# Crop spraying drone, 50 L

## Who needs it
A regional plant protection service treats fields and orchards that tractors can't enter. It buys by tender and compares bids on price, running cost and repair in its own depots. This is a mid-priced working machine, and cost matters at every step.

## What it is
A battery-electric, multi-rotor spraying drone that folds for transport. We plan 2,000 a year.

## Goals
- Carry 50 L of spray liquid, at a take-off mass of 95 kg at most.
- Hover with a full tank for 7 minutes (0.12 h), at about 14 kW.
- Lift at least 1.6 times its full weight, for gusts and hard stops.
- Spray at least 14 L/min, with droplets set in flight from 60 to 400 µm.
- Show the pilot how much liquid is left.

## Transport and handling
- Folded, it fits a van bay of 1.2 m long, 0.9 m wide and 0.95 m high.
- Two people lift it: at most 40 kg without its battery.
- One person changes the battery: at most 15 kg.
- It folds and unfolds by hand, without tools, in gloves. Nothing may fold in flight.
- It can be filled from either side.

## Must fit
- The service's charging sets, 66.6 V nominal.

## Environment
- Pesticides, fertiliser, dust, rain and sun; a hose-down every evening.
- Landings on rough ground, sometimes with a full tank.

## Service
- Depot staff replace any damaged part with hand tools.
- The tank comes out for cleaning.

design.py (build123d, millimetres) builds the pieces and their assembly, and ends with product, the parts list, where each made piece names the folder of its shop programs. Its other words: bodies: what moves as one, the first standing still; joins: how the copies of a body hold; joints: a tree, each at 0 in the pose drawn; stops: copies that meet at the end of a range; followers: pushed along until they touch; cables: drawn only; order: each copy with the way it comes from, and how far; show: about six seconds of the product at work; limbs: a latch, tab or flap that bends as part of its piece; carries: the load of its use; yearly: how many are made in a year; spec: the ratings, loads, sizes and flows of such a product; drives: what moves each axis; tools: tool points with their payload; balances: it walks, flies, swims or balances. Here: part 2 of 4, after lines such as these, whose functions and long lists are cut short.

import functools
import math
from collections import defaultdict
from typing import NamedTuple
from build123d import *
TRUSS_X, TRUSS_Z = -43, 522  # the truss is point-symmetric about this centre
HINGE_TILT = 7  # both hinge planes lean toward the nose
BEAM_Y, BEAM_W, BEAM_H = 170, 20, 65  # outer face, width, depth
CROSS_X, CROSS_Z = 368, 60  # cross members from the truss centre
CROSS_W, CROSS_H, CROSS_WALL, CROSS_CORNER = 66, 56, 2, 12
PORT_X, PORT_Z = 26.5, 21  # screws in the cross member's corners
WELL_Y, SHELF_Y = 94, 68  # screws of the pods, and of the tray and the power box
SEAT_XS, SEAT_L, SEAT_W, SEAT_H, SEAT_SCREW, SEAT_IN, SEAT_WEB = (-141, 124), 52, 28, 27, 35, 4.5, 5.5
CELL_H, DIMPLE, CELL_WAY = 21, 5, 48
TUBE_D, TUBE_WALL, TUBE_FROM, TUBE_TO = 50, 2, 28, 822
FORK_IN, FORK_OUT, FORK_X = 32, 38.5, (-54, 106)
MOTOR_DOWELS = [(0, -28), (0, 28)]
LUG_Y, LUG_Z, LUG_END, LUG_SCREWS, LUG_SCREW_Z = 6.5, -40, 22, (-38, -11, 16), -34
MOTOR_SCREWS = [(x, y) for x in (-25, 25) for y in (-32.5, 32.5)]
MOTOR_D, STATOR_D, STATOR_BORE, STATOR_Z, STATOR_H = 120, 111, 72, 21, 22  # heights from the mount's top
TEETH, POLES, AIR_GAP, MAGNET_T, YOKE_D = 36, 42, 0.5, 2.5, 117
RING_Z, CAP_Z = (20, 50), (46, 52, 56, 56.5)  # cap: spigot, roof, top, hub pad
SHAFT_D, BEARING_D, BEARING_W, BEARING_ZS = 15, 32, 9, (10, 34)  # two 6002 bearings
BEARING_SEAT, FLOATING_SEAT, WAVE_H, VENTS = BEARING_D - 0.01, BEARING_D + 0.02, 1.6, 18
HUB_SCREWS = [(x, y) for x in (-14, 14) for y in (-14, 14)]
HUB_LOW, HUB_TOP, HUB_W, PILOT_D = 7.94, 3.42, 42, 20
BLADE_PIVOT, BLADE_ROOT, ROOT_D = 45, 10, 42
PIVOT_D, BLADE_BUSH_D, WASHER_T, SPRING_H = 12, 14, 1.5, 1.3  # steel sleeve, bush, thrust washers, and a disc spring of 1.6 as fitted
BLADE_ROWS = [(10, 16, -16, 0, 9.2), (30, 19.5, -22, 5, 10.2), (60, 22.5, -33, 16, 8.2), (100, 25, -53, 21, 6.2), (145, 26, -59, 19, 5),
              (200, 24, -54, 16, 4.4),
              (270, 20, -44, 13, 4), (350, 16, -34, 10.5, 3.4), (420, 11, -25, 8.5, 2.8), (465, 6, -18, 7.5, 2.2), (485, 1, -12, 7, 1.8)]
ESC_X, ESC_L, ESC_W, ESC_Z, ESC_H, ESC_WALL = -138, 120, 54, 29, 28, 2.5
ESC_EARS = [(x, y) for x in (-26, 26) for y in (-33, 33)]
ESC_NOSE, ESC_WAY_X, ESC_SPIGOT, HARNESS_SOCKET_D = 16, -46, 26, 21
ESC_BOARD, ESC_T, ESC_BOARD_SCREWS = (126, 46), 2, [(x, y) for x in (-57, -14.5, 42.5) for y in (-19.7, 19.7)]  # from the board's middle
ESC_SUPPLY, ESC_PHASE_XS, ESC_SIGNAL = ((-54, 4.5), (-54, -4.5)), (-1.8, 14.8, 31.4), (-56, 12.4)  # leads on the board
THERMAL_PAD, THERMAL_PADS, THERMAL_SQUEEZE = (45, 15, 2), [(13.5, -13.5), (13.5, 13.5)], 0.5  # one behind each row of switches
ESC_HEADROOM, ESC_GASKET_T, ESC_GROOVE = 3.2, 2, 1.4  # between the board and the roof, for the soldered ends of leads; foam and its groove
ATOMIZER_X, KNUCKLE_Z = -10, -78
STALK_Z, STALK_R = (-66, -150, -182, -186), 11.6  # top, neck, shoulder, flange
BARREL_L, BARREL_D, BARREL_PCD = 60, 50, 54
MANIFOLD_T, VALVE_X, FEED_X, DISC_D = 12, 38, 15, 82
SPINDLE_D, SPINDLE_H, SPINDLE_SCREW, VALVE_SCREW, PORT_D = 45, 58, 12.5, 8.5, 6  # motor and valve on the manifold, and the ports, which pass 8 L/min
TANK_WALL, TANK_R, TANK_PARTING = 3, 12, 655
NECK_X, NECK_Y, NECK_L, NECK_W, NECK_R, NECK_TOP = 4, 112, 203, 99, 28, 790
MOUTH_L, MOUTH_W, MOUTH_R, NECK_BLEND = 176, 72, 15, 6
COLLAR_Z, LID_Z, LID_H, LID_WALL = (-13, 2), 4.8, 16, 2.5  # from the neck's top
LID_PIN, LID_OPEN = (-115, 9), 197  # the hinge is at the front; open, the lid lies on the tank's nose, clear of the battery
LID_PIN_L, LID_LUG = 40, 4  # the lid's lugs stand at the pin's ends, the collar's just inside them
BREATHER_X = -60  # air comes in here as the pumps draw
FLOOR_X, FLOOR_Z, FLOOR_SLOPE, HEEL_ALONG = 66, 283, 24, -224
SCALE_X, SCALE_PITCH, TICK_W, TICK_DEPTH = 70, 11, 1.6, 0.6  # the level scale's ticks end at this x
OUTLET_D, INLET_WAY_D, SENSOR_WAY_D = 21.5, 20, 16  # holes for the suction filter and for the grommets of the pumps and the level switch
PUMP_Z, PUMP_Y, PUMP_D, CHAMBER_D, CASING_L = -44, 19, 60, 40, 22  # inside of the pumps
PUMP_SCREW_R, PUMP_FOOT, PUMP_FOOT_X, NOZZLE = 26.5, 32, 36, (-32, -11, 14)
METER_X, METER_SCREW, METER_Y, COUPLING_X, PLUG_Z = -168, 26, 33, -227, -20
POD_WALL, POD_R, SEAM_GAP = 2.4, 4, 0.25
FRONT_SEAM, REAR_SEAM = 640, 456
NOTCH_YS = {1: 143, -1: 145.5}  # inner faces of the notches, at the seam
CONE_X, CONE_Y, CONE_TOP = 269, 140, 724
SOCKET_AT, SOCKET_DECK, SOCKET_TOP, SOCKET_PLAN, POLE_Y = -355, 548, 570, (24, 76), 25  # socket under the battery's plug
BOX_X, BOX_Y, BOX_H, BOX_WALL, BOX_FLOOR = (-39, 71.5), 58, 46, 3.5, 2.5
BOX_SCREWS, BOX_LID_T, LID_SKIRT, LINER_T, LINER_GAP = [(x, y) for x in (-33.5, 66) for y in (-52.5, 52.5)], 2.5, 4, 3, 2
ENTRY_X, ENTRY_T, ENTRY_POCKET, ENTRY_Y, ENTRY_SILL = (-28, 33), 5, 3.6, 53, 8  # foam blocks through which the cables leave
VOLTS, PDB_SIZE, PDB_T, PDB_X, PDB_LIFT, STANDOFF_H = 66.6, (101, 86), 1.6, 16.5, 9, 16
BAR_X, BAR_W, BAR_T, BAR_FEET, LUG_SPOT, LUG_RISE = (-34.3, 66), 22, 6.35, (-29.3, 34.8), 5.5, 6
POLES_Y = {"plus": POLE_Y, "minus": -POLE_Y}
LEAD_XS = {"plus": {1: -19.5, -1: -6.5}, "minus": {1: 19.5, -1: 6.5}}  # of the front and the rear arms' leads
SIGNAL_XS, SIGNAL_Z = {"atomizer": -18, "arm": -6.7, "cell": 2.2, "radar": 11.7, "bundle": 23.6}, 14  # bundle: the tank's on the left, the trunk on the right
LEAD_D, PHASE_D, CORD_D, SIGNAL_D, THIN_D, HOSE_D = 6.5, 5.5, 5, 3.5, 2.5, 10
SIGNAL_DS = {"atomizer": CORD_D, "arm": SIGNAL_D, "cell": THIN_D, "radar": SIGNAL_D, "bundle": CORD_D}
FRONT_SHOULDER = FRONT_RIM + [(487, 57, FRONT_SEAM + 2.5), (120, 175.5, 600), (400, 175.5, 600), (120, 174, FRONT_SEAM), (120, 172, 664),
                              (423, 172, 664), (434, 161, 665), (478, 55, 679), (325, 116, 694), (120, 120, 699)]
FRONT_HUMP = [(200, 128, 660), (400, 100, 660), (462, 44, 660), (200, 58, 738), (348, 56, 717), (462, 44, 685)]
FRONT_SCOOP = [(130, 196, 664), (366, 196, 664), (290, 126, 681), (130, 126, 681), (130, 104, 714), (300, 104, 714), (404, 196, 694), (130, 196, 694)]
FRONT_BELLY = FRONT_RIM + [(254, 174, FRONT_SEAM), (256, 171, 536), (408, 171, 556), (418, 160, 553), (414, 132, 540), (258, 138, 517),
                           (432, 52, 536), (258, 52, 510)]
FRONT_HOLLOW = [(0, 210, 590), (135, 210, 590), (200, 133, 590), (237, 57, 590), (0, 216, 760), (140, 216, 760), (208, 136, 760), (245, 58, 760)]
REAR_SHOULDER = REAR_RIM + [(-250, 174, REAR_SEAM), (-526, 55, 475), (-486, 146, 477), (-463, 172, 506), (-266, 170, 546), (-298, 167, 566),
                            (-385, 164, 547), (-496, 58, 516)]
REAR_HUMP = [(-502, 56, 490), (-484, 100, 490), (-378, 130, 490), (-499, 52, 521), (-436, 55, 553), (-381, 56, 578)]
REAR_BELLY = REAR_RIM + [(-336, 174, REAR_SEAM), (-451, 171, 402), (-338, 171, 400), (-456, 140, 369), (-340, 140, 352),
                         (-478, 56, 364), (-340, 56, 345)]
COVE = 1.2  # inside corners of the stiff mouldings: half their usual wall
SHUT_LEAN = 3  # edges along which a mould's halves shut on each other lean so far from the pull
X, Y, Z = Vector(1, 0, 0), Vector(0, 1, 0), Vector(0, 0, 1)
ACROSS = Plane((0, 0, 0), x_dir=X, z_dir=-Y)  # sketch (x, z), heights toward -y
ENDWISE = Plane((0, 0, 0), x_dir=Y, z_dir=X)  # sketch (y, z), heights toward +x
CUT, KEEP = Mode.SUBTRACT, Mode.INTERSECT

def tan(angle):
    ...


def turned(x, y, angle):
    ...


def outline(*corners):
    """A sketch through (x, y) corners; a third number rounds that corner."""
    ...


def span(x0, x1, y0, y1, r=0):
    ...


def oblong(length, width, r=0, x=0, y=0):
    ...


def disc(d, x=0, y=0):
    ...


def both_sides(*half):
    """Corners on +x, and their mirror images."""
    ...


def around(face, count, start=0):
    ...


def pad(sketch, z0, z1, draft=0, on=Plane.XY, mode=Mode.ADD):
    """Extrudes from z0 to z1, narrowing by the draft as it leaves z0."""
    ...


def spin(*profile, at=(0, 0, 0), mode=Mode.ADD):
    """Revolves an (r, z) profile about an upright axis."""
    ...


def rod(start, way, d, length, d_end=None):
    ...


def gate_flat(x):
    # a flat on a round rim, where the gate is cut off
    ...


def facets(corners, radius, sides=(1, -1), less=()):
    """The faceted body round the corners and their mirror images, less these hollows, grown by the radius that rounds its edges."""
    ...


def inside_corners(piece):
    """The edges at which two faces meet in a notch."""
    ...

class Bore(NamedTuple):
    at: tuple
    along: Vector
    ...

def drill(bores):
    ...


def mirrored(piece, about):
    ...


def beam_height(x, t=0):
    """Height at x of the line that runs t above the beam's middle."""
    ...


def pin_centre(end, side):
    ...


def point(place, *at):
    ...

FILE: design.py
# ================================================================ motor, z from the mount's top
BASE_BORES = [*(Bore((x, y, 0), Z, 4, 15.5, 15.5) for x, y in MOTOR_SCREWS), *(Bore((x, y, 0), Z, 3.02, 3.5, sink=3.8, ream=True) for x, y in MOTOR_DOWELS)]
BASE_GUARD, POST_TOP, WAVE_Z = 12, BEARING_ZS[1] + BEARING_W, BEARING_ZS[1] - WAVE_H


def sector(r0, r1, angle):
    return outline((*turned(r0, 0, -angle / 2), 1.5), (*turned(r1, 0, -angle / 2), 1.5), (*turned(r1, 0, angle / 2), 1.5),
                   (*turned(r0, 0, angle / 2), 1.5))


def make_motor_base(cast=False):
    b, seat, low = BEARING_SEAT / 2, STATOR_BORE / 2, BEARING_ZS[0] + BEARING_W
    with BuildPart() as base:
        spin((b - 0.25, 0), (45, 0, 1), (45.4, BASE_GUARD), (60, BASE_GUARD), (59.8, 18), (57.3, 18), (57.1, 15), (42.6, 15), (42.2, 3.5),
             (seat + 2, 3.5), (seat + 1.6, STATOR_Z),
             (seat + 0.65, STATOR_Z), (seat + 0.3, POST_TOP), (seat - 2.6, POST_TOP), (seat - 3.3, 3.5), (b + 4.6, 3.5), (b + 3.9, POST_TOP),
             (b - 0.3, POST_TOP),
             (b - 0.5, WAVE_Z), (b - 2.7, WAVE_Z), (b - 3, low), (b - 0.55, low))
        pad(around(span(b + 3, seat - 2, -1.6, 1.6), 6), 3, 30, 1)
        pad([disc(9.4, x, y) for x, y in MOTOR_SCREWS], 3, BASE_GUARD, 1)
        pad(around(sector(47.5, 56.5, 15), VENTS), BASE_GUARD, 16, -2, mode=CUT)
        gate_flat(MOTOR_D / 2 - 0.4)
        if not cast:
            spin((0, 0), (b + 0.5, 0), (b, 0.5), (b, low), (0, low), mode=CUT)
            spin((0, WAVE_Z), (FLOATING_SEAT / 2, WAVE_Z), (FLOATING_SEAT / 2, POST_TOP - 0.5), (b + 0.5, POST_TOP), (0, POST_TOP), mode=CUT)
            spin((seat - 0.03, STATOR_Z), (seat + 1, STATOR_Z), (seat + 1, POST_TOP), (seat - 0.53, POST_TOP),
                 (seat - 0.03, POST_TOP - 0.5), mode=CUT)
            drill(BASE_BORES)
    return base.part


BELL_BORES = [Bore((x, y, CAP_Z[3]), -Z, 5, 12, 12) for x, y in HUB_SCREWS]
SPIGOT_D, BELL_BORE_D = YOKE_D - 0.06, SHAFT_D - 0.03


def make_bell_cap(cast=False):
    """Roof of the rotor. Its vanes pump air out through the slots round the edge."""
    low, roof, top, seat = CAP_Z
    with BuildPart() as cap:
        spin((55.4, roof), (55.6, low), (YOKE_D / 2 + 0.3, low), (YOKE_D / 2 + 0.5, RING_Z[1]), (59.9, RING_Z[1]), (60, roof))
        spin((7.1, POST_TOP), (10.1, POST_TOP), (11, roof), (47, roof), (46.8, top), (27, top), (26, seat), (7.1, seat), (6.9, roof))
        pad(around(span(44, 59.6, -2.2, 2.2), VENTS), roof, top - 0.5, 3)
        pad([disc(10, x, y) for x, y in HUB_SCREWS], roof, seat - 12, 2)
        pad(around(span(10, 56, -1.4, 1.4), 6), roof, roof - 3, 3)
        add([rod((x, y, seat), -Z, 3.6, 12, 3) for x, y in HUB_SCREWS], mode=CUT)
        gate_flat(MOTOR_D / 2 - 0.3)
        if not cast:
            add(rod((0, 0, 0), Z, BELL_BORE_D, 70), mode=CUT)
            spin((SPIGOT_D / 2 - 0.5, low), (61, low), (61, RING_Z[1]), (SPIGOT_D / 2, RING_Z[1]), (SPIGOT_D / 2, low + 0.5), mode=CUT)
            drill(BELL_BORES)
    return cap.part


SHAFT_END = BEARING_ZS[0] + 0.5  # short of the washer, so that the screw clamps both inner rings and their spacer against the bell
SHAFT_BORE = Bore((0, 0, SHAFT_END), Z, 6, 19, 15)
SHAFT_PROFILE = [(0, CAP_Z[3] + 5), (PILOT_D / 2 - 0.8, CAP_Z[3] + 5), (PILOT_D / 2 - 0.03, CAP_Z[3] + 4.2), (PILOT_D / 2 - 0.03, CAP_Z[3]),
                 (SHAFT_D / 2 + 0.003, CAP_Z[3]),
                 (SHAFT_D / 2 + 0.003, SHAFT_END + 0.8), (SHAFT_D / 2 - 0.5, SHAFT_END), (0, SHAFT_END)]


def make_rotor_shaft():
    """Its head takes the thrust from the bell and centres the hub."""
    with BuildPart() as shaft:
        spin(*SHAFT_PROFILE)
        drill([SHAFT_BORE])
    return shaft.part


HUB_OUTLINE = outline(*both_sides((15, -BLADE_PIVOT - 15, 14), (HUB_W / 2, -16, 20), (HUB_W / 2, 16, 20), (15, BLADE_PIVOT + 15, 14)))
HUB_BORES = [Bore((0, side * BLADE_PIVOT, HUB_LOW), -Z, 8, HUB_LOW, HUB_LOW) for side in (1, -1)]
HUB_PILOT = Bore((0, 0, 0), Z, PILOT_D, HUB_LOW, sink=PILOT_D + 1, ream=True)


def make_hub_plate():
    with BuildPart() as plate:
        pad(HUB_OUTLINE, 0, HUB_LOW)
        drill([HUB_PILOT, *HUB_BORES, *(Bore((x, y, HUB_LOW), -Z, 5.5, HUB_LOW) for x, y in HUB_SCREWS)])
    return plate.part


HUB_COVER_HOLES = [(16, 0, 0), *((8.2, 0, side * BLADE_PIVOT) for side in (1, -1)), *((5.5, x, y) for x, y in HUB_SCREWS)]


def make_hub_cover():
    with BuildPart() as cover:
        pad(HUB_OUTLINE, 0, HUB_TOP)
        pad([disc(*hole) for hole in HUB_COVER_HOLES], 0, HUB_TOP, mode=CUT)
    return cover.part


AEROFOIL = [(0, 0), (0.02, 0.45), (0.11, 0.82), (0.3, 1), (0.55, 0.82), (0.8, 0.42), (1, 0)]  # share of the chord, share of the thickness
BLADE_SKIN, FLUTES_FROM, BLADE_FLUTES = 4, 18, [(13.4, 84), (6.8, 98), (0.2, 102), (-6.4, 96), (-12.4, 24)]  # place across the blade, and end
TRAILING_EDGE, BLADE_BORE = 1, Bore((0, 0, BLADE_ROOT / 2), -Z, BLADE_BUSH_D, BLADE_ROOT, sink=BLADE_BUSH_D + 0.8, ream=True)


def blade_skin(row, up):
    """The upper or lower side of one section, from the leading to the trailing edge."""
    x, lead, trail, pitch, thick = row
    camber = 0.035 * (lead - trail) * min(pitch / 10, 1)
    return Edge.make_spline([Vector(x, y := lead + (trail - lead) * c,
                                    y * tan(pitch) + 4 * camber * c * (1 - c) + up * (thick * t + TRAILING_EDGE * c * c) / 2) for c, t in AEROFOIL],
                            parameters=[0, 0.09, 0.22, 0.4, 0.62, 0.83, 1])


def blade_section(row):
    upper, lower = blade_skin(row, 1), blade_skin(row, -1)
    return Wire([upper, Edge.make_line(upper @ 1, lower @ 1), lower])


def blade_root():
    with BuildPart() as root:
        for up in (1, -1):
            pad(outline((-ROOT_D / 2, -ROOT_D / 2, 20), (6, -ROOT_D / 2), (26, -16, 3), (26, 17, 3), (6, ROOT_D / 2), (-ROOT_D / 2, ROOT_D / 2, 20)),
                0, up * BLADE_ROOT / 2, 1)
    return root.part


@functools.cache
def make_blade_ccw(cast=False):
    """Origin on the pivot, x outward. The melt enters at the heel, so the eye's weld line lies outboard of it, where the pivot doesn't bear."""
    aerofoil = Solid.make_loft([blade_section(row) for row in BLADE_ROWS])
    ribs = [oblong(2 * ROOT_D, 2.4).rotate(Axis.Z, angle) for angle in (-30, 30, 90)]
    pockets = outline((-17, -17, 16), (6, -17), (15.5, -14.6, 2), (15.5, 15, 2), (6, 17), (-17, 17, 16)) - disc(BLADE_BUSH_D + 8) - ribs
    with BuildPart() as blade:
        add([aerofoil, blade_root()])
        for up in (1, -1):
            pad(list(pockets.faces()), up * BLADE_SKIN / 2, up * BLADE_ROOT, -1, mode=CUT)  # round the eye
            add(rod((0, 0, 0), Z * up, BLADE_BUSH_D - 0.8, BLADE_ROOT, BLADE_BUSH_D - 0.4), mode=CUT)
        # flutes under the neck keep its walls thin
        flutes = pad([span(FLUTES_FROM, end, y - 1.1, y + 1.1, 1) for y, end in BLADE_FLUTES], -12, 10, 0.8, mode=Mode.PRIVATE)
        for inside in (Pos(0, 0, -BLADE_SKIN) * aerofoil, Pos(-2.5, 0, -BLADE_SKIN) * blade_root()):
            add(flutes & inside, mode=CUT)
        if not cast:
            drill([BLADE_BORE])
    return blade.part


def make_blade_cw(cast=False):
    return mirrored(make_blade_ccw(cast), Plane.XZ)


# ================================================================ speed controller, z from the saddle's top
ESC_ROOF = ESC_H - ESC_WALL
ESC_MID, ESC_END, ESC_BOARD_Z = ESC_NOSE / 2, ESC_L / 2 + ESC_NOSE, ESC_ROOF - ESC_HEADROOM
ESC_PEDESTAL_Z = ESC_BOARD_Z + THERMAL_PAD[2] - THERMAL_SQUEEZE
ESC_NOTCH = outline((-13, 0), (13, 0), (12, 14, 5), (-12, 14, 5))  # the motor's socket fills it
ESC_BOSSES = [(ESC_MID + x, y) for x, y in ESC_BOARD_SCREWS]
CASE_BORES = [Bore((x, y, ESC_BOARD_Z), Z, 3, 9, 7) for x, y in ESC_BOSSES]


def esc_plan(inset=0):
    return span(inset - ESC_L / 2, ESC_L / 2 + ESC_NOSE - inset, inset - ESC_W / 2, ESC_W / 2 - inset, 5 - inset)


def esc_ears():
    return [oblong(15, 14, 4, x, y - math.copysign(1.5, y)) for x, y in ESC_EARS]


def make_controller_case(cast=False):
    with BuildPart() as case:
        pad(esc_plan(), 0, ESC_H, 1)
        pad(esc_ears(), 0, 4, 2)
        pad([oblong(2.6, ESC_W - 5, 0, x) for x in (-56, *range(-42, 43, 6), -49, 49, 56)], ESC_H - 1, ESC_H + 6, 3)
        pad([disc(6.6, x, y) for x, y in ESC_BOSSES], ESC_H - 1, ESC_H + 6, 2)
        pad(span(ESC_END - 14, ESC_END - 3, -18, 18, 3), ESC_H - 1, ESC_H + 3.5, 3)
        pad([oblong(3, ESC_W + 3, 0, x) for x in (-ESC_L / 2 + 7, ESC_L / 2 - 1)], 0, ESC_H - 2, 1)
        pad(esc_plan(ESC_WALL), 0, ESC_ROOF, 1.5, mode=CUT)
        pad([disc(6.4, x, y) for x, y in ESC_BOSSES], ESC_ROOF, ESC_BOARD_Z, 3)
        pad([oblong(THERMAL_PAD[0] + 0.5, THERMAL_PAD[1] + 0.5, 2, ESC_MID + x, y) for x, y in THERMAL_PADS], ESC_ROOF, ESC_PEDESTAL_Z, 3)
        pad(ESC_NOTCH, ESC_END - 4, ESC_END + 1, on=ENDWISE, mode=CUT)
        add([rod((x, y, 0), Z, 4.5, 4, 4.8) for x, y in ESC_EARS], mode=CUT)
        if not cast:
            drill(CASE_BORES)
    return case.part


def make_controller_saddle():
    """Floor of the case, which the strap clamps on the tube. Its spigot stands in the tube's hole, and holds the socket for the harness."""
    with BuildPart() as saddle:
        pad(esc_plan(-1.8), 0, -3, 1)
        pad(esc_ears(), 0, -3, 2)
        pad([oblong(2.8, 40, 0, x) for x in (-26, 26, 68)], -2, -12, 1)
        add(rod((-80, 0, -ESC_Z), X, TUBE_D, 180), mode=CUT)
        pad(disc(ESC_SPIGOT, ESC_WAY_X), -2, -9, 1)
        pad(disc(HARNESS_SOCKET_D + 0.4, ESC_WAY_X), 0, -9, 1, mode=CUT)
        pad(esc_plan(-0.2) - esc_plan(ESC_WALL + 0.2), 0, -ESC_GROOVE, mode=CUT)
        drill([Bore((x, y, 0), -Z, 4.5, 3) for x, y in ESC_EARS])
    return saddle.part


def make_controller_gasket():
    with BuildPart() as gasket:
        pad(esc_plan() - esc_plan(ESC_WALL), 0, ESC_GASKET_T)
    return gasket.part


STRAP_TOP, STRAP_L = 25, 70
STRAP_ROOM = (disc(TUBE_D) + outline(*both_sides((TUBE_D / 2 - 0.02, 0.5), (TUBE_D / 2 + 0.4, STRAP_TOP + 1)))).face()


def strap_ends():
    return pad(oblong(STRAP_L, 90), STRAP_TOP, -30, SHUT_LEAN, mode=Mode.PRIVATE)


def strap_window():
    return pad(outline(*both_sides((18.5, -30), (18.5 - 39 * tan(SHUT_LEAN), 9, 15))), -30, 30, on=ACROSS, mode=Mode.PRIVATE)


def make_controller_strap():
    """About the tube's axis. It stops 1 short of the saddle, so that the screws squeeze."""
    r = TUBE_D / 2
    with BuildPart() as strap:
        pad((disc(TUBE_D + 5) + outline(*both_sides((r + 2.48, 0.5), (r + 2.9, STRAP_TOP)))).face(), -STRAP_L / 2, STRAP_L / 2, on=ENDWISE)
        add(strap_ends(), mode=KEEP)
        pad([oblong(8.6, 11, 2, x, y - math.copysign(1.3, y)) for x, y in ESC_EARS], STRAP_TOP, STRAP_TOP - 12, 1)
        add(strap_window(), mode=CUT)
        pad(STRAP_ROOM, -40, 40, on=ENDWISE, mode=CUT)
        add([rod((x, y, STRAP_TOP), -Z, 3.55, 12, 3.25) for x, y in ESC_EARS], mode=CUT)
    return strap.part


def make_controller_board():
    with BuildPart() as board:
        pad(oblong(*ESC_BOARD, 2), 0, ESC_T)
        pad([disc(3.2, *at) for at in ESC_BOARD_SCREWS] + [disc(4.4, *at) for at in (*ESC_SUPPLY, *((x, 0) for x in ESC_PHASE_XS))],
            0, ESC_T, mode=CUT)
    return board.part


def make_thermal_pad():
    with BuildPart() as sheet:
        pad(oblong(*THERMAL_PAD[:2], 2), 0, THERMAL_PAD[2])
    return sheet.part


# ================================================================ atomizer, z from the tube's axis
def stalk_radius(z):
    return STALK_R + (STALK_Z[0] - z) * tan(0.7)


HANGER_TOP, HANGER_END, KNUCKLE_X = LUG_Z - 0.5, -93, 17.5
HANGER_BORES = [Bore((-KNUCKLE_X - 1, 0, KNUCKLE_Z), X, 6.6, 2 * KNUCKLE_X + 2), *(Bore((x - ATOMIZER_X, -LUG_Y - 3, LUG_SCREW_Z), Y, 6.1,
        2 * LUG_Y + 6) for x in LUG_SCREWS)]


def make_atomizer_hanger(cast=False):
    """Straddles the mount's lugs; the stalk plugs into its knuckle."""
    x0, x1 = LUG_SCREWS[0] - ATOMIZER_X - 7, LUG_SCREWS[-1] - ATOMIZER_X + 7
    with BuildPart() as hanger:
        for out in (1, -1):
            pad(span(x0, x1, HANGER_TOP - 8, HANGER_TOP), 0, out * 18, 0.8, on=ACROSS)
            pad(outline(*both_sides((12, -66), (26, HANGER_TOP - 7))), 0, out * 1.8, 1, on=ACROSS)  # gussets
            pad([span(a, b, HANGER_TOP - 5, HANGER_TOP - 3, 0.8) for a, b in ((x0 + 3, -1.5), (1.5, x1 - 3))], out * 1.5, out * 18, -0.8, on=ACROSS, mode=CUT)
            pad(span(x0 + 0.5, x1 - 0.5, HANGER_TOP - 2, -28.5, 3), out * (LUG_Y - 0.5), out * (LUG_Y + 3), 1, on=ACROSS)
            pad(oblong(2 * KNUCKLE_X, 20, 2, 0, KNUCKLE_Z), 0, out * 7, 0.6, on=ACROSS)
        spin((0, HANGER_TOP - 2), (13.8, HANGER_TOP - 2), (13, -61), (15.6, -64), (16.2, HANGER_END + 2), (14.5, HANGER_END), (0, HANGER_END))
        spin((0, HANGER_TOP - 2.8), (3, HANGER_TOP - 2.8), (9.4, HANGER_TOP - 4.2), (9.8, STALK_Z[0]), (stalk_radius(STALK_Z[0]) + 0.16, STALK_Z[0]),
             (stalk_radius(HANGER_END) + 0.16, HANGER_END), (0, HANGER_END), mode=CUT)
        pad(oblong(100, 2 * LUG_Y + 0.1), HANGER_TOP - 0.3, -25, -0.6, mode=CUT)
        if not cast:
            drill(HANGER_BORES)
    return hanger.part


BARREL_SCREWS = [turned(BARREL_PCD / 2, 0, 45 + 90 * k) for k in range(4)]
STALK_BORES = [Bore((-13, 0, KNUCKLE_Z), X, 6.6, 26), Bore((13, 0, -118), -X, 8, 7)]


def make_atomizer_stalk(cast=False):
    top, neck, shoulder, flange = STALK_Z
    with BuildPart() as stalk:
        spin((STALK_R, top), (stalk_radius(neck), neck, 20), (23.6, shoulder), (25.6, shoulder), (25.8, flange), (21.4, flange), (21, shoulder),
             (stalk_radius(neck) - 2.6, neck - 0.6, 22), (STALK_R - 2.6, top))
        pad(around(oblong(8, 8, 3.5, BARREL_PCD / 2), 4, 45), flange, shoulder, 2)
        drill([Bore((x, y, shoulder), -Z, 3.4, 4) for x, y in BARREL_SCREWS])
        gate_flat(25.65)
        if not cast:
            drill(STALK_BORES)
    return stalk.part


BARREL_OUTLINE = (disc(BARREL_D) + around(span(23.5, BARREL_PCD / 2 + 3.6, -3.6, 3.6, 3), 4, 45) + [rib for a in (-18, 18)
        for rib in around(span(24, 27, -1, 1, 0.6), 4, a)]).face()
BARREL_VOID = disc(BARREL_D - 4)
BARREL_BORES = [Bore((x, y, z), Z * up, 3, 12, 9) for x, y in BARREL_SCREWS for z, up in ((0, 1), (BARREL_L, -1))]


def make_atomizer_barrel():
    with BuildPart() as barrel:
        pad(BARREL_OUTLINE - BARREL_VOID, 0, BARREL_L)
        drill(BARREL_BORES)
    return barrel.part


MANIFOLD_END = VALVE_X + 12
MANIFOLD_OUTLINE = outline((MANIFOLD_END, -12.5, 3), (MANIFOLD_END, 12.5, 3), (24, 12.5, 4), (24, 24, 6), (-24, 24, 6), (-24, -24, 6),
                           (24, -24, 6), (24, -12.5, 4))
MANIFOLD_HOLES = [*((3.4, x, y) for x, y in BARREL_SCREWS), *((3.4, 0, y) for y in (-SPINDLE_SCREW, SPINDLE_SCREW)), *((3.4, VALVE_X, y)
        for y in (-VALVE_SCREW, VALVE_SCREW)), (12, 0, 0)]
MANIFOLD_BORES = [  # the liquid passes under the motor and cools it
    Bore((MANIFOLD_END, 0, -MANIFOLD_T / 2), -X, 8, MANIFOLD_END - FEED_X + 4, 10),
    Bore((VALVE_X, 0, 0), -Z, PORT_D, MANIFOLD_T / 2, blind=True),
    Bore((FEED_X, 0, -MANIFOLD_T), Z, PORT_D, MANIFOLD_T / 2, blind=True),
]


def make_atomizer_manifold():
    with BuildPart() as manifold:
        pad(MANIFOLD_OUTLINE, 0, -MANIFOLD_T)
        pad([disc(*hole) for hole in MANIFOLD_HOLES], 0, -MANIFOLD_T, mode=CUT)
        drill(MANIFOLD_BORES)
    return manifold.part


def flatted(d):
    """A shaft's section with its driving flat."""
    return (disc(d) - span(d / 2 - 0.5, d, -d, d)).face()


def make_atomizer_disc():
    with BuildPart() as wheel:
        spin((0, -2), (DISC_D / 2, -2), (DISC_D / 2 - 0.1, 0), (5.4, 0), (5.2, 8), (0, 8))
        pad(around(span(19, 40, -0.6, 0.6), 24), -1, 6, 1.5)
        spin((22, 6.1), (22, 5.5), (41, 0.4), (45, 0.4), (45, 6.1), mode=CUT)
        pad(flatted(5), 1, 8, mode=CUT)
        pad(disc(3.4), -2, 1, mode=CUT)
    return wheel.part


# ================================================================ tank
CELL_TOPS = [beam_height(x, BEAM_H / 2) + SEAT_H + CELL_H for x in SEAT_XS]
CELL_Y = BEAM_Y - SEAT_IN


def band(plan, top, bottom, taper):
    return [(x, y, top) for x, y in plan] + [(x * taper, y * taper, bottom) for x, y in plan]


def flank(z):
    """Half the width of the part that hangs between the beams, less the radius of its edges. Its ribs clear them by 8: the full tank swells by 5, and the moulding strays by 1.5."""
    return 128 - (650 - z) * tan(0.6)


TANK_UPPER = band([(-182, 160), (-156, 184), (132, 184), (189, 131), (227, 46)], TANK_PARTING, 609, 0.99) + [(-179, 120, 680), (-120, 150, 706),
        (4, 168, 703), (122, 166, 702)]
TANK_HUMP = [(-170, 70, 670), (-126, 58, 727), (-84, 40, 764), (206, 42, 766), (226, 44, 738), (226.5, 43, TANK_PARTING + 3),
             (130, 120, 700), (142, 62, 756)]
TANK_LOWER = band([(-168, flank(650)), (177, flank(650)), (217, 62)], 650, 460, flank(460) / flank(650)) + [(166, flank(334), 334), (185, 76, 334),
        (161, flank(309), 309), (176, 76, 309)]
TANK_BELLY = [(-66, 176, 625), (-64, 175, 586), (-10, 175, 586), (20, 176, 625)]
TANK_RIB = [(x, flank(z) - 9, z) for x, z in ((-46, 620), (8, 620), (-46, 364), (8, 400))]
TANK_PANEL = [(-68, 167, 697), (10, 173, 697), (-140, 187, TANK_PARTING), (0, 187.5, TANK_PARTING)]  # raised on each shoulder
FLOOR = Pos(FLOOR_X, 0, FLOOR_Z) * Rot(0, FLOOR_SLOPE, 0)  # underside of the tank at its outlet


def tank_edge(low, high, x_dir):
    """A place on the centre line of an edge of the lower tank, z running up it."""
    up = (Vector(high) - Vector(low)).normalized()
    return Plane(Vector(low), x_dir=x_dir - up * x_dir.dot(up), z_dir=up).location


LEVEL_SENSOR = tank_edge(*((x, -30, z) for x, _, z in (TANK_LOWER[7], TANK_LOWER[5])), Y) * Pos(0, -TANK_R, 16) * Rot(90, 0, 0)
TANK_BORES = [
    Bore(tuple(LEVEL_SENSOR.position), LEVEL_SENSOR.position - point(LEVEL_SENSOR, 0, 0, 1), SENSOR_WAY_D, 5),
    Bore(tuple(point(FLOOR, 0, 0, 0)), point(FLOOR, 0, 0, 1) - point(FLOOR, 0, 0, 0), OUTLET_D, 6),
]


def blend(bodies, radius, mode=Mode.ADD):
    """Adds or cuts the bodies, and rounds the creases that they leave."""
    add(bodies, mode=mode)
    fillet(sorted(edges(Select.NEW), key=lambda edge: [round(c, 2) for c in edge.center()]), radius)


@functools.cache
def tank_body():
    heel, toe = (point(FLOOR, x, 0, TANK_R) for x in (HEEL_ALONG, 40))
    floor = [(p.X, flank(p.Z), p.Z) for p in (heel, toe, toe + X * 20)]  # it ends in a flat keel to stand on
    low, ceiling = CELL_TOPS[0] - DIMPLE + 7, CELL_TOPS[1] - DIMPLE - 14
    with BuildPart() as body:
        add(facets(TANK_UPPER, TANK_R))
        blend(facets([(40, 250, 560), (94, 250, ceiling), (280, 250, ceiling), (280, 250, 560)], 14), 8, CUT)  # over the front load cells
        blend(facets(TANK_HUMP, TANK_R), 16)
        necks = [pad(oblong(NECK_L + 3.5, NECK_W + 3.5, NECK_R + 1.75, NECK_X, y), 690, NECK_TOP, 1, mode=Mode.PRIVATE) for y in (-NECK_Y, NECK_Y)]
        blend([neck.fillet(6, neck.edges().group_by(Axis.Z)[-1]) for neck in necks], NECK_BLEND)
        blend([facets(TANK_BELLY, TANK_R), facets([(SEAT_XS[0] - 13, 182, low), (SEAT_XS[0] + 37, 182, low), (SEAT_XS[0] - 14, 184, 615),
                (SEAT_XS[0] + 38, 184, 615)], 7)], 8)
        blend(facets(TANK_LOWER + floor, TANK_R), 8)
        for at in ((x, side * CELL_Y, z) for x, z in zip(SEAT_XS, CELL_TOPS) for side in (1, -1)):  # dimples that centre it on the load cells
            spin((0, 0), (5.7, 0, 3.2), (8.9, -DIMPLE, 3.6), (11, -DIMPLE), (11, -DIMPLE - 1), (0, -DIMPLE - 1), at=at, mode=CUT)
    return body.part.solid()


def tank_relief(wall):
    return [facets(TANK_RIB, 2 * TANK_R - wall), facets(TANK_PANEL, TANK_R - wall)]


def scale_ticks(wall):
    """Grooves up the flank, the shoulder and the neck of each side; every fifth is longer. Behind the wall they show as wider ridges."""
    ticks, half = [], TICK_W + wall
    for k, z in enumerate(range(330, NECK_TOP - 14, SCALE_PITCH)):
        if z < 540 or 630 < z < 705 or z > 725:
            at, normal = tank_body().find_intersection_points(Axis((SCALE_X, 300, z), -Y))[0]
            groove = ENDWISE.offset(-wall / 2) * outline((-half, TICK_DEPTH - wall), (0, -TICK_DEPTH - wall), (half, TICK_DEPTH - wall))
            ticks.append(Plane(at, x_dir=Z.cross(normal), z_dir=normal) * Solid.extrude(groove, X * (wall + (10 if k % 5 else 16))))
    return ticks + [tick.mirror(Plane.XZ) for tick in ticks]


@functools.cache
def tank_skin():
    with BuildPart() as skin:
        add([tank_body(), *tank_relief(0)])
        add(scale_ticks(0), mode=CUT)
    return skin.part.solid()


@functools.cache
def tank_room():
    with BuildPart() as room:
        add([tank_body().offset_3d([], -TANK_WALL, kind=Kind.ARC), *tank_relief(TANK_WALL)])
        add(scale_ticks(TANK_WALL), mode=CUT)
    return room.part.solid()


def make_tank():
    with BuildPart() as tank:
        add(tank_skin())
        add(tank_room(), mode=CUT)
        pad([oblong(MOUTH_L, MOUTH_W, MOUTH_R, NECK_X, side * NECK_Y) for side in (1, -1)], NECK_TOP + 1, NECK_TOP - 5, mode=CUT)
        drill(TANK_BORES)
    return tank.part


def tank_corner(side):
    heel, (x, y, z) = point(FLOOR, HEEL_ALONG, 0, TANK_R), TANK_LOWER[3]
    return tank_edge((heel.X, side * flank(heel.Z), heel.Z), (x, side * y, z), Y * side) * Rot(0, 0, 90 + 45 * side) * Pos(0, GUARD_RISE,
            GUARD_L / 2) * Rot(90, 0, 0)


GUARD_L, GUARD_RISE = 45, 6


def guard_roof(r, mode=Mode.ADD):
    apex = GUARD_RISE + r * math.sqrt(2)
    return pad(outline((-apex, 0), (apex, 0), (0, apex, r)), -2 * GUARD_L, 2 * GUARD_L, on=ACROSS, mode=mode)


def make_corner_guard():
    """A roof over the tank's lower rear edge, which runs along y."""
    with BuildPart() as guard:
        guard_roof(TANK_R + 2.5)
        guard_roof(TANK_R, CUT)
        pad(oblong(51, GUARD_L), 0, 30, 2, mode=KEEP)
    return guard.part


def neck_plan(grow):
    return oblong(NECK_L + 2 * grow, NECK_W + 2 * grow, NECK_R + grow)


LID_LUG_Y = (LID_PIN_L - LID_LUG) / 2
COLLAR_LUG_Y = LID_LUG_Y - LID_LUG - 0.3
COLLAR_BORES = [Bore((LID_PIN[0], -LID_LUG_Y, LID_PIN[1]), Y, 3.2, 2 * LID_LUG_Y)]
COLLAR_R, BARB_Z, BARB_D, BARB_H = NECK_L / 2 + 3, COLLAR_Z[0], 6, 2.2
GASKET_T, GASKET_EDGES = 4, (2.6, -4)  # closed-cell foam, which the lid's rim squeezes by 30%


def collar_lug_plan():
    return pad([span(LID_PIN[0] - 4.8, 1 - COLLAR_R, y - LID_LUG / 2, y + LID_LUG / 2) for y in (-COLLAR_LUG_Y, COLLAR_LUG_Y)], COLLAR_Z[0], LID_H, 0.6,
               mode=Mode.PRIVATE)

def make_filler_collar(cast=False):
    """Welded all round to a neck. Origin in the middle of the neck's top, x toward the catch."""
    (low, top), (x, z) = COLLAR_Z, LID_PIN
    with BuildPart() as collar:
        pad(neck_plan(3), low, top, 1)
        lug = outline((1 - COLLAR_R, low + 5), (1 - COLLAR_R, top - 0.5), (-COLLAR_R - 3, top - 0.5), (x + 4, z + 4.5, 4), (x - 6, z + 4.5, 5),
                      (x - 6, z - 4))
        add(pad(lug, -25, 25, on=ACROSS, mode=Mode.PRIVATE) & collar_lug_plan())
        pad(neck_plan(0.5), low, 0, 1, mode=CUT)
        pad(oblong(MOUTH_L - 2, MOUTH_W - 2, MOUTH_R - 1), 0, top, -2, mode=CUT)
        pad(neck_plan(GASKET_EDGES[1] + 0.5) - neck_plan(GASKET_EDGES[1] - 1.3), top, top + 2.6)  # the gasket is stretched round this lip
        tip = COLLAR_R + BARB_H
        ramp = pad(outline((COLLAR_R - 2, BARB_Z - 4), (tip - 0.1, BARB_Z - 4), (tip, BARB_Z), (tip - 2.4, BARB_Z + 4), (COLLAR_R - 2, BARB_Z + 4)),
                   -4, 4, on=ACROSS, mode=Mode.PRIVATE)
        add(ramp & rod((COLLAR_R - 3, 0, BARB_Z), X, BARB_D, 6))  # barb for the lid's catch
        if not cast:
            drill(COLLAR_BORES)
    return collar.part


TAB_X, TAB_T, TAB_KNEE, EYE_D = COLLAR_R + 0.6, 2.8, BARB_Z - 6, 8  # the gasket holds the foot of the catch's eye against the barb
TAB_FLARE, TAB_END = 12, TAB_KNEE - 11  # the catch's end leads it over the barb, and takes a gloved finger
LID_BORES = [*(Bore((LID_PIN[0], side * LID_PIN_L / 2, LID_PIN[1]), -Y * side, 3, LID_LUG) for side in (1, -1)),
             Bore((TAB_X + TAB_T + 1, 0, BARB_Z + (EYE_D - BARB_D) / 2), -X, EYE_D, TAB_T + 1.5)]


def catch_plan():
    return pad(span(TAB_X - 2, TAB_X + TAB_FLARE + 2.5, -9, 9), LID_Z, TAB_END - 5, SHUT_LEAN, mode=Mode.PRIVATE)


def make_filler_lid(cast=False):
    top = LID_Z + LID_H
    with BuildPart() as lid:
        pad(neck_plan(3), LID_Z, top, 1.5)
        chamfer(lid.edges().group_by(Axis.Z)[-1], 4)
        x, z = LID_PIN
        lug = outline((x - 4.6, LID_Z), (2 - COLLAR_R, LID_Z), (2 - COLLAR_R, top - 4.5), (x - 4.2, top - 4.5, 3))
        add(pad(lug, -25, 25, on=ACROSS, mode=Mode.PRIVATE) & pad([oblong(30, LID_LUG, 0, x, y) for y in (-LID_LUG_Y, LID_LUG_Y)], LID_Z, top, 0.8,
                mode=Mode.PRIVATE))
        reach = TAB_X + TAB_FLARE + 2
        catch = outline((TAB_X, LID_Z), (TAB_X + 0.25, TAB_KNEE, 3), (reach, TAB_END - 2), (reach, TAB_END + 1),
                        (TAB_X + TAB_T + 0.25, TAB_KNEE + 0.8, 1.5), (TAB_X + TAB_T, LID_Z))
        add(pad(catch, -10, 10, on=ACROSS, mode=Mode.PRIVATE) & catch_plan())
        root = outline((COLLAR_R - 2, LID_Z), (TAB_X + TAB_T, LID_Z), (TAB_X + TAB_T - 0.1, LID_Z + 3), (COLLAR_R - 2, top - 3))
        add(pad(root, -12, 12, on=ACROSS, mode=Mode.PRIVATE) & pad(oblong(20, 18, 0, TAB_X), LID_Z, top, 1, mode=Mode.PRIVATE))
        room = pad(neck_plan(3 - LID_WALL), LID_Z, top - LID_WALL, 1.5, mode=Mode.PRIVATE)
        add(room.chamfer(2.6, None, room.edges().group_by(Axis.Z)[-1]), mode=CUT)
        gusset = pad(outline((1.5 - COLLAR_R, LID_Z + 0.5), (5 - COLLAR_R, LID_Z + 0.5), (36 - COLLAR_R, top - 1.5), (5 - COLLAR_R, top - 1.5),
                             (1.5 - COLLAR_R, top - 5)), -25, 25, on=ACROSS, mode=Mode.PRIVATE)
        add(gusset & pad([oblong(90, 2.2, 0, -COLLAR_R, y) for y in (-LID_LUG_Y, LID_LUG_Y)], top, LID_Z, 0.8, mode=Mode.PRIVATE))  # gussets behind the lugs
        pad([Pos(BREATHER_X, 0) * hole for hole in (disc(3), *around(disc(2.5, 4.2), 4))], top - LID_WALL, top, mode=CUT)
        if not cast:
            drill(LID_BORES)
    return lid.part


def make_lid_gasket():
    with BuildPart() as gasket:
        pad(neck_plan(GASKET_EDGES[0]) - neck_plan(GASKET_EDGES[1]), 0, GASKET_T)
    return gasket.part


STRAINER_DEPTH = 44


def make_strainer():
    """Hangs in the collar by its rim."""
    with BuildPart() as basket:
        pad(oblong(MOUTH_L + 8, MOUTH_W + 8, MOUTH_R + 5), 0, 2, 2)
        pad(oblong(MOUTH_L - 3, MOUTH_W - 3, MOUTH_R - 1), 0, -STRAINER_DEPTH, 4)
        pad(oblong(MOUTH_L - 6.4, MOUTH_W - 6.4, MOUTH_R - 2.8), 2, 1.8 - STRAINER_DEPTH, 4, mode=CUT)
        pad([oblong(1.8, 22, 0, x, y) for x in range(-70, 71, 5) for y in (-13, 13)], 2 - STRAINER_DEPTH, -STRAINER_DEPTH, mode=CUT)
    return basket.part


SUMP_T, SUMP_DEPTH, SUMP_W, SUMP_FLOOR, METER_Z = 3, 64, 35, 9, -12  # the well between the pumps
PUMP_BOSSES = [(x, side * (PUMP_Y + 11)) for x in (-PUMP_FOOT_X, PUMP_FOOT_X) for side in (1, -1)]
METER_BOSSES = [(METER_X + x, 0) for x in (-METER_SCREW, METER_SCREW)]
BULKHEAD, BULKHEAD_W = [(y, PLUG_Z) for y in (-METER_Y, METER_Y, 0)], METER_Y + 14  # a socket spanner goes round each nut
DRAIN = Bore((0, 0, -SUMP_DEPTH), Z, 24, SUMP_FLOOR, SUMP_FLOOR)
SUMP_BORES = [Bore((0, -SUMP_W / 2, PUMP_Z), Y, INLET_WAY_D, SUMP_W), DRAIN, *(Bore((COUPLING_X + 0.5, y, z), X, 16.5, 4) for y, z in BULKHEAD)]


def make_sump(cast=False):
    """Welded under the tank's outlet. Its well feeds both pumps, and it carries them and the flow meter."""
    with BuildPart() as sump:
        pad(outline((41, -36, 5), (41, 36, 5), (-46, 36, 5), (-70, 14, 10), (METER_X - 36, 14, 5), (COUPLING_X + 6, BULKHEAD_W + 1),
                    (COUPLING_X, BULKHEAD_W + 1, 1), (COUPLING_X, -BULKHEAD_W - 1, 1), (COUPLING_X + 6, -BULKHEAD_W - 1),
                    (METER_X - 36, -14, 5), (-70, -14, 10), (-46, -36, 5)), 0, -SUMP_T, 1)
        pad(span(COUPLING_X + 0.7, COUPLING_X + 4, -BULKHEAD_W, BULKHEAD_W), -1, -33, 0.6)  # bulkhead for the couplings and the plug
        pad(oblong(40, SUMP_W, 6), -1, SUMP_FLOOR - SUMP_T - SUMP_DEPTH, 0.8)
        pad(disc(30.4), SUMP_FLOOR - SUMP_DEPTH, -SUMP_DEPTH, 1)  # neck for the drain plug
        pad([disc(8, *at) for at in PUMP_BOSSES], -1, PUMP_Z + PUMP_FOOT, 1.5)
        pad([disc(8, *at) for at in METER_BOSSES], -1, METER_Z, 1.5)
        pad(oblong(34, SUMP_W - 6, 3), 0, SUMP_FLOOR - SUMP_DEPTH, 0.8, mode=CUT)
        add(rod(DRAIN.at, Z, 21, SUMP_FLOOR, 20.6), mode=CUT)
        add([rod((*at, -1.5), -Z, 2.55, 12, 2.85) for at in PUMP_BOSSES + METER_BOSSES], mode=CUT)
        if not cast:
            drill(SUMP_BORES)
    return sump.part


PUMP_SCREWS = [turned(PUMP_SCREW_R, 0, a) for a in (30, 150, 270)]
CASING_BORES = [Bore(NOZZLE, X, 10, 24, 12), *(Bore((x, PUMP_FOOT + 0.3, 11), -Y, 3.8, 4) for x in (-PUMP_FOOT_X, PUMP_FOOT_X))]
SEAL_R, SHAFT_TIP = 22.2, 13.5


@functools.cache
def make_pump_casing_right(cast=False):
    """z along the shaft toward the motor, y toward the tank. The outlet leaves the chamber at a tangent."""
    x, y, z = NOZZLE
    with BuildPart() as casing:
        pad((disc(PUMP_D) + outline(*both_sides((22, 19), (PUMP_FOOT_X + 6, PUMP_FOOT - 5), (PUMP_FOOT_X + 6, PUMP_FOOT)))).face(),
            CASING_L, CASING_L - 4, 0.6)
        pad(disc(CHAMBER_D + 6.4), CASING_L, 0, 1)
        pad(span(-PUMP_FOOT_X - 6, PUMP_FOOT_X + 6, PUMP_FOOT - 3.4, PUMP_FOOT + 0.12), CASING_L, 4, 0.6)
        pad(outline((y - 8.2, CASING_L), (y + 8.2, CASING_L), (y + 8, z - 8, 7.8), (y - 8, z - 8, 7.8)), x, -8, on=ENDWISE)
        pad(disc(CHAMBER_D), CASING_L, 3, 1, mode=CUT)
        fillet(inside_corners(casing.part).filter_by(lambda edge: edge.center().Z < CASING_L - 3), COVE)
        spin((0, 1), (9, 1), (9, 0), (7.93, 0, COVE / 2), (7.85, -6), (0, -6))
        add(rod((0, 0, 3), -Z, 11.4, 9, 11.1), mode=CUT)
        spin((SEAL_R - 1, CASING_L), (SEAL_R - 1, CASING_L - 1.15, 0.3), (SEAL_R + 1, CASING_L - 1.15, 0.3), (SEAL_R + 1, CASING_L), mode=CUT)
        pad([disc(6, *at) for at in PUMP_SCREWS], CASING_L - 4, CASING_L - 6, -1, mode=CUT)  # seats for the screws' heads
        pad([disc(3.4, *at) for at in PUMP_SCREWS], CASING_L, CASING_L - 4, mode=CUT)
        if cast:
            add(rod(NOZZLE, X, 8, 24, 7.5), mode=CUT)
        else:
            drill(CASING_BORES)
    return casing.part


def make_pump_casing_left(cast=False):
    return mirrored(make_pump_casing_right(cast), Plane.YZ)


def make_impeller():
    """Pressed on the knurl of the motor's shaft, whose flat drives it."""
    r, deck = CHAMBER_D / 2 - 1.25, CASING_L - 3
    with BuildPart() as impeller:
        pad(disc(CHAMBER_D + 10), deck, CASING_L - 1)
        pad(disc(9.6), deck, SHAFT_TIP - 2.5, 1.5)
        pad(around(span(7, r + 2, -0.9, 0.9, 0.6), 6), deck, 4, 1)
        fillet(inside_corners(impeller.part), 1)
        spin((0, 4), (r - 0.3, 4), (r, deck), (r - 0.1, CASING_L - 1), (0, CASING_L - 1), mode=KEEP)
        pad(flatted(4.95), CASING_L - 1, SHAFT_TIP, mode=CUT)
    return impeller.part


# ================================================================ pods
def hinge_line(end, x, z):
    """Height at x of the plane that lies z above an end's hinge plane."""
    pin = pin_centre(end, 1)
    return pin.Z + z / math.cos(math.radians(HINGE_TILT)) - (x - pin.X) * tan(HINGE_TILT)


def wells(end):
    return [(TRUSS_X + end * CROSS_X + x, y) for x in (-PORT_X, PORT_X) for y in (-WELL_Y, WELL_Y)]


def cross_face(end, up):
    return TRUSS_Z + end * CROSS_Z + up * CROSS_H / 2


def flanks(end, away, *corners):
    """A side view's outline, on both sides from the notch outward. It narrows as it leaves the seam, upward (away = 1) or downward."""
    seam = FRONT_SEAM if end > 0 else REAR_SEAM
    middle = outline(*both_sides(*((NOTCH_YS[end] + h * tan(SHUT_LEAN), seam + away * h) for h in (-20, 200))))
    return Solid.extrude(ACROSS.offset(-210) * outline(*corners), Y * -420).cut(Solid.extrude(ENDWISE.offset(-700) * middle, X * 1400)).solids()


def level(z0, z1):
    return Solid.make_box(1400, 600, z1 - z0, Plane((-700, -300, z0)))


def pod_rim(end, up):
    """What is cut off the cover (up = 1) or the belly (-1): all beyond the seam, with notches round the hinge brackets."""
    seam = (FRONT_SEAM if end > 0 else REAR_SEAM) + up * SEAM_GAP
    beyond, clear = level(*sorted((seam, seam - up * 300))), up * (FORK_OUT + 2)
    nose, tail = pin_centre(end, 1).X + end * (FORK_X[1] + 7), pin_centre(end, 1).X - end * 130
    edge = [(nose, hinge_line(end, nose, clear)), (tail, hinge_line(end, tail, clear))]
    if (end, up) == (1, 1):  # the front cover's wells come down to the cross member, and its skirts to the brackets
        return beyond.cut(*(rod((x, y, cross_face(1, 1)), Z, 20, 40) for x, y in wells(1)), *flanks(end, -1, (nose - 18, edge[0][1] + 2), (nose - 2, seam + 1),
                (tail, seam + 1), (tail, hinge_line(end, 215, clear) - 2), (215, hinge_line(end, 215, clear))))
    if up > 0:  # the rear cover's wings follow the beams
        edge[1:] = [(-338, hinge_line(end, -338, clear) + 1.5), (tail, beam_height(tail, BEAM_H / 2 + 1.5))]
    mouth = seam - up * 10
    return beyond.fuse(*flanks(end, up, (nose + end * abs(edge[0][1] - mouth) * tan(SHUT_LEAN), mouth), *edge, (tail - end * 10, mouth)))


def front_crown(wall):
    """Shoulder and hump, less the hollow for the tank and the shelves that the antennas' cones stand on. Inside, all their edges are round."""
    scoops = lambda grow: [facets(FRONT_SCOOP, 2 + grow, [side]) for side in (1, -1)]
    if wall:
        r, hollow = POD_R - wall, facets(FRONT_HOLLOW, 5 + POD_R)
        shoulder = facets(FRONT_SHOULDER, r, less=[*scoops(POD_R - 0.2), hollow]).cut(*scoops(wall))
        return shoulder.fuse(facets(FRONT_HUMP, r, less=[hollow]))
    # grown too far and taken back, which leaves a cove at the hump's foot
    crown = facets(FRONT_SHOULDER, POD_R + COVE).fuse(facets(FRONT_HUMP, POD_R + COVE)).solid().offset_3d([], -COVE, kind=Kind.ARC)
    return crown.cut(*scoops(0), facets(FRONT_HOLLOW, 5))


def pod_body(end, up, wall):
    """The outside of a cover or belly before its rim is cut, or with a wall its inside."""
    r, face = POD_R - wall, cross_face(end, up)
    with BuildPart() as body:
        if (end, up) == (1, 1):
            add(front_crown(wall))
            for side in (1, -1):
                spin((0, 660), (29 - wall, 660), (16.5 - wall, CONE_TOP - wall, r), (0, CONE_TOP - wall), at=(CONE_X, side * CONE_Y, 0))
        else:
            for corners in {(1, -1): (FRONT_BELLY,), (-1, 1): (REAR_SHOULDER, REAR_HUMP), (-1, -1): (REAR_BELLY,)}[end, up]:
                add(facets(corners, r))
        if (end, up) == (-1, 1):
            add(facets([(-326, 145, 400), (-200, 145, 400), (-331, 149, 620), (-200, 149, 620)], 4 + wall), mode=CUT)  # battery bay
            add(facets([(-374, 54, SOCKET_DECK + 3), (-300, 54, SOCKET_DECK + 3), (-376, 58, 620), (-300, 58, 620)], 3 + wall), mode=CUT)
        add([rod((x, y, face + up * (POD_WALL - wall)), Z * up, 10.5 + 2 * wall, 130, 15 + 2 * wall) for x, y in wells(end)], mode=CUT)
    return body.part


def chin(end):
    """The belly's sloping floor, where the sensors hang: x along it, z up."""
    a, b = (FRONT_BELLY if end > 0 else REAR_BELLY)[-2:]
    return Pos(a[0], 0, a[2]) * Rot(0, -math.degrees(math.atan((b[2] - a[2]) / (b[0] - a[0]))), 0) * Pos(0, 0, -POD_R)


SENSORS = {"Front radar": (1, -20, 30), "Camera": (1, -52, 12), "Rear radar": (-1, 22, 30), "Height radar": (-1, 86, 28)}  # end, place along the chin, screws across


def socket_plan(grow, x=0):
    return oblong(SOCKET_PLAN[0] + 2 * grow, SOCKET_PLAN[1] + 2 * grow, 4 + grow, x)


def pod(end, up):
    with BuildPart() as shell:
        add(pod_body(end, up, 0))
        add(pod_body(end, up, POD_WALL), mode=CUT)
        add(rim := pod_rim(end, up), mode=CUT)
        fillet(inside_corners(shell.part).filter_by(lambda edge: rim.shell().distance_to(edge @ 0.5) > 0.01), COVE)
        holes = [rod((x, y, cross_face(end, up) - 4), Z, 4.5, 8) for x, y in wells(end)]
        if up < 0:
            holes += [rod(point(chin(end), x, y, 0) - Z * 4, Z, 12 if y == 0 else 4, 10) for e, x, across in SENSORS.values() if e == end
                      for y in (-across, 0, across)]
        elif end < 0:
            pad(socket_plan(1, SOCKET_AT), SOCKET_DECK - 4, SOCKET_DECK + 2, mode=CUT)
        add(holes, mode=CUT)
    return shell.part


def make_front_cover():
    return pod(1, 1)


def make_front_belly():
    return pod(1, -1)


def make_rear_cover():
    return pod(-1, 1)


def make_rear_belly():
    return pod(-1, -1)


# ================================================================ avionics tray and power box, origin on a cross member's top
SHELF_SCREWS = [(x, y) for x in (-PORT_X, PORT_X) for y in (-SHELF_Y, SHELF_Y)]
TRAY_T, MAST_X, RADIO_X, RADIO_SCREW, WHIP_Y = 1.9, CONE_X - TRUSS_X - CROSS_X, 58, 30, 50
TRAY_OUTLINE = outline(*(lambda half: half + [(x, -y, r) for x, y, r in half[::-1]])([(80, 50, 6), (40, 78, 6), (MAST_X + 12, 78, 5),
        (MAST_X + 12, CONE_Y + 8, 6), (MAST_X - 11, CONE_Y + 8, 6)]))
TRAY_HOLES = [*((4.5, x, y) for x, y in SHELF_SCREWS), *((4.5, MAST_X, y) for y in (-CONE_Y, CONE_Y)), *((3.4, RADIO_X, y)
        for y in (-RADIO_SCREW, RADIO_SCREW)), *((6.5, RADIO_X, y) for y in (-WHIP_Y, WHIP_Y))]
DAMPER, FC_X, FC_PLUGS = (76, 100, 5), -12, {"antenna": -28, "bundle": -14, "cell": 0, "arm": 14, "sensor": 28}  # bundle: the trunk or the radio
FC_PLUG_Z = TRAY_T + DAMPER[2] + 13


def make_avionics_tray():
    with BuildPart() as tray:
        pad(TRAY_OUTLINE, 0, TRAY_T)
        pad([disc(*hole) for hole in TRAY_HOLES], 0, TRAY_T, mode=CUT)
    return tray.part


def make_damper_pad():
    with BuildPart() as foam:
        pad(oblong(*DAMPER[:2], 6), 0, DAMPER[2])
    return foam.part


PDB_FEET = [(x, y) for y in POLES_Y.values() for x in BAR_FEET]
BAR_Z, TOWER_X = PDB_LIFT + PDB_T + STANDOFF_H, SOCKET_AT - TRUSS_X + CROSS_X
LEAD_Z = BAR_Z + BAR_T + LUG_RISE
SIX_POLE_Y = 29  # first row of the six-pole Micro-Fit sockets
PEG_Y = SIX_POLE_Y + 4.32


def make_power_board():
    with BuildPart() as board:
        pad(oblong(*PDB_SIZE, 3), 0, PDB_T)
        pad([disc(4.3, x - PDB_X, y) for x, y in PDB_FEET], 0, PDB_T, mode=CUT)
        pad([disc(3, SIGNAL_XS[name] - PDB_X, side * PEG_Y) for name in ("atomizer", "bundle") for side in (1, -1)], 0, PDB_T, mode=CUT)
    return board.part


def box_plan(grow=0):
    return span(BOX_X[0] - grow, BOX_X[1] + grow, -BOX_Y - grow, BOX_Y + grow, 5 + grow)


def make_power_box():
    """At each end a foam block stands between two notched walls."""
    (x0, x1), ends = ENTRY_X, (-ENTRY_Y, ENTRY_Y)
    with BuildPart() as box:
        pad(box_plan(), 0, BOX_H, 0.6)
        pad([oblong(12, 18, 4, x, y - math.copysign(3, y)) for x, y in SHELF_SCREWS], 0, BOX_FLOOR, 1)
        ribs = [span(BOX_X[0], x1 + 3, y - 4.8, y + 4.8, 1) for y in ends] + [oblong(10, 10, 4, x + 0.6, y + math.copysign(0.6, y)) for x, y in BOX_SCREWS[2:]]
        pad((box_plan(-BOX_WALL) - ribs).face(), BOX_FLOOR, BOX_H, -0.6, mode=CUT)
        pad([span(x0 + 3.5, x1 - 3.5, y - 7, y + 7) for y in ends], ENTRY_SILL, BOX_H, -0.6, mode=CUT)
        fillet(inside_corners(box.part), COVE)
        pockets = pad([span(x0, x1, y - ENTRY_POCKET / 2 + 0.3, y + ENTRY_POCKET / 2 - 0.3) for y in ends], BOX_FLOOR, BOX_H + 1, -0.6, mode=Mode.PRIVATE)
        add([pocket.fillet(COVE / 2, pocket.edges().filter_by(lambda edge: edge.center().Z < BOX_H)) for pocket in pockets.solids()], mode=CUT)
        for x, y in PDB_FEET:
            spin((0, 1), (6, 1), (6, BOX_FLOOR), (4.75, BOX_FLOOR, COVE / 2), (4.65, PDB_LIFT), (0, PDB_LIFT), at=(x, y, 0))
        pad([disc(6, x, y) for x, y in BOX_SCREWS], BOX_H, BOX_H + LINER_GAP, 2)  # the lid is screwed down on these
        add([rod((x, y, BOX_H + LINER_GAP), -Z, 2.45, 12, 2.25) for x, y in BOX_SCREWS], mode=CUT)
        add([rod((x, y, 0), Z, 5.6, BOX_H + LINER_GAP - 12, 4.6) for x, y in BOX_SCREWS], mode=CUT)  # the corners are cored from below
        pad([disc(5, x, y) for x, y in PDB_FEET], BOX_FLOOR, PDB_LIFT, mode=CUT)
        pad([disc(4.5, x, y) for x, y in SHELF_SCREWS], 0, BOX_FLOOR, mode=CUT)
    return box.part


def make_power_lid():
    """Origin under its plate."""
    with BuildPart() as lid:
        pad(box_plan(1.8), -LID_SKIRT, BOX_LID_T, 1)
        pad(box_plan(-0.1), -LID_SKIRT, 0, 1, mode=CUT)
        pad([socket_plan(0.4, TOWER_X), *(disc(3.2, x, y) for x, y in BOX_SCREWS)], 0, BOX_LID_T, mode=CUT)
    return lid.part


def make_power_liner():
    """Foam under the lid: the box's rim squeezes it by a third, and it hugs the battery's socket."""
    with BuildPart() as liner:
        pad(box_plan(-0.3), 0, LINER_T)
        pad([socket_plan(-0.6, TOWER_X), *(disc(6, x, y) for x, y in BOX_SCREWS)], 0, LINER_T, mode=CUT)
    return liner.part


ENTRY_HOLES = [*((LEAD_D, x, LEAD_Z) for xs in LEAD_XS.values() for x in xs.values()), *((SIGNAL_DS[name], x, SIGNAL_Z) for name, x in SIGNAL_XS.items())]


def make_cable_entry():
    """Closed-cell foam. A knife cut, which isn't drawn, lets each cable into its hole"""
    with BuildPart() as block:
        pad(span(ENTRY_X[0] - 0.6, ENTRY_X[1] + 0.6, BOX_FLOOR, BOX_H), 0, ENTRY_T)
        pad([disc(*hole) for hole in ENTRY_HOLES], 0, ENTRY_T, mode=CUT)
    return block.part


BAR_OUTLINE = span(*BAR_X, -BAR_W / 2, BAR_W / 2, 2)


def bus_bar_bores(pole):
    return [Bore((TOWER_X, 0, 0), Z, 8.5, BAR_T, sink=18), *(Bore((x, 0, BAR_T), -Z, 4.5, BAR_T) for x in BAR_FEET),
            *(Bore((x, y, BAR_T), -Z, 5, BAR_T, BAR_T) for x in LEAD_XS[pole].values() for y in (-LUG_SPOT, LUG_SPOT))]


def bus_bar(pole):
    """140 mm2 of tinned copper. The battery's contact is bolted on one end, and each arm's lead has a screw of its own."""
    with BuildPart() as bar:
        pad(BAR_OUTLINE, 0, BAR_T)
        drill(bus_bar_bores(pole))
    return bar.part


def make_bus_bar_plus():
    return bus_bar("plus")


def make_bus_bar_minus():
    return bus_bar("minus")


# ================================================================ bought parts
HEADS = {"ISO4762": {3: (5.5, 3), 4: (7, 4), 5: (8.5, 5), 6: (10, 6)}, "ISO7380": {3: (5.7, 1.65), 4: (7.6, 2.2), 5: (9.5, 2.75),
        6: (10.5, 3.3), 8: (14, 4.4)},
         "ISO10642": {5: (11.2, 3.1), 6: (13.44, 3.72), 8: (17.92, 4.96)}, "TAPPING": {2.9: (5.5, 2.4), 3.5: (6.6, 2.9), 4.2: (8, 3.5)}}
NUTS = {4: (7, 3.2, 5), 5: (8, 4.7, 6.2), 6: (10, 5.2, 7)}
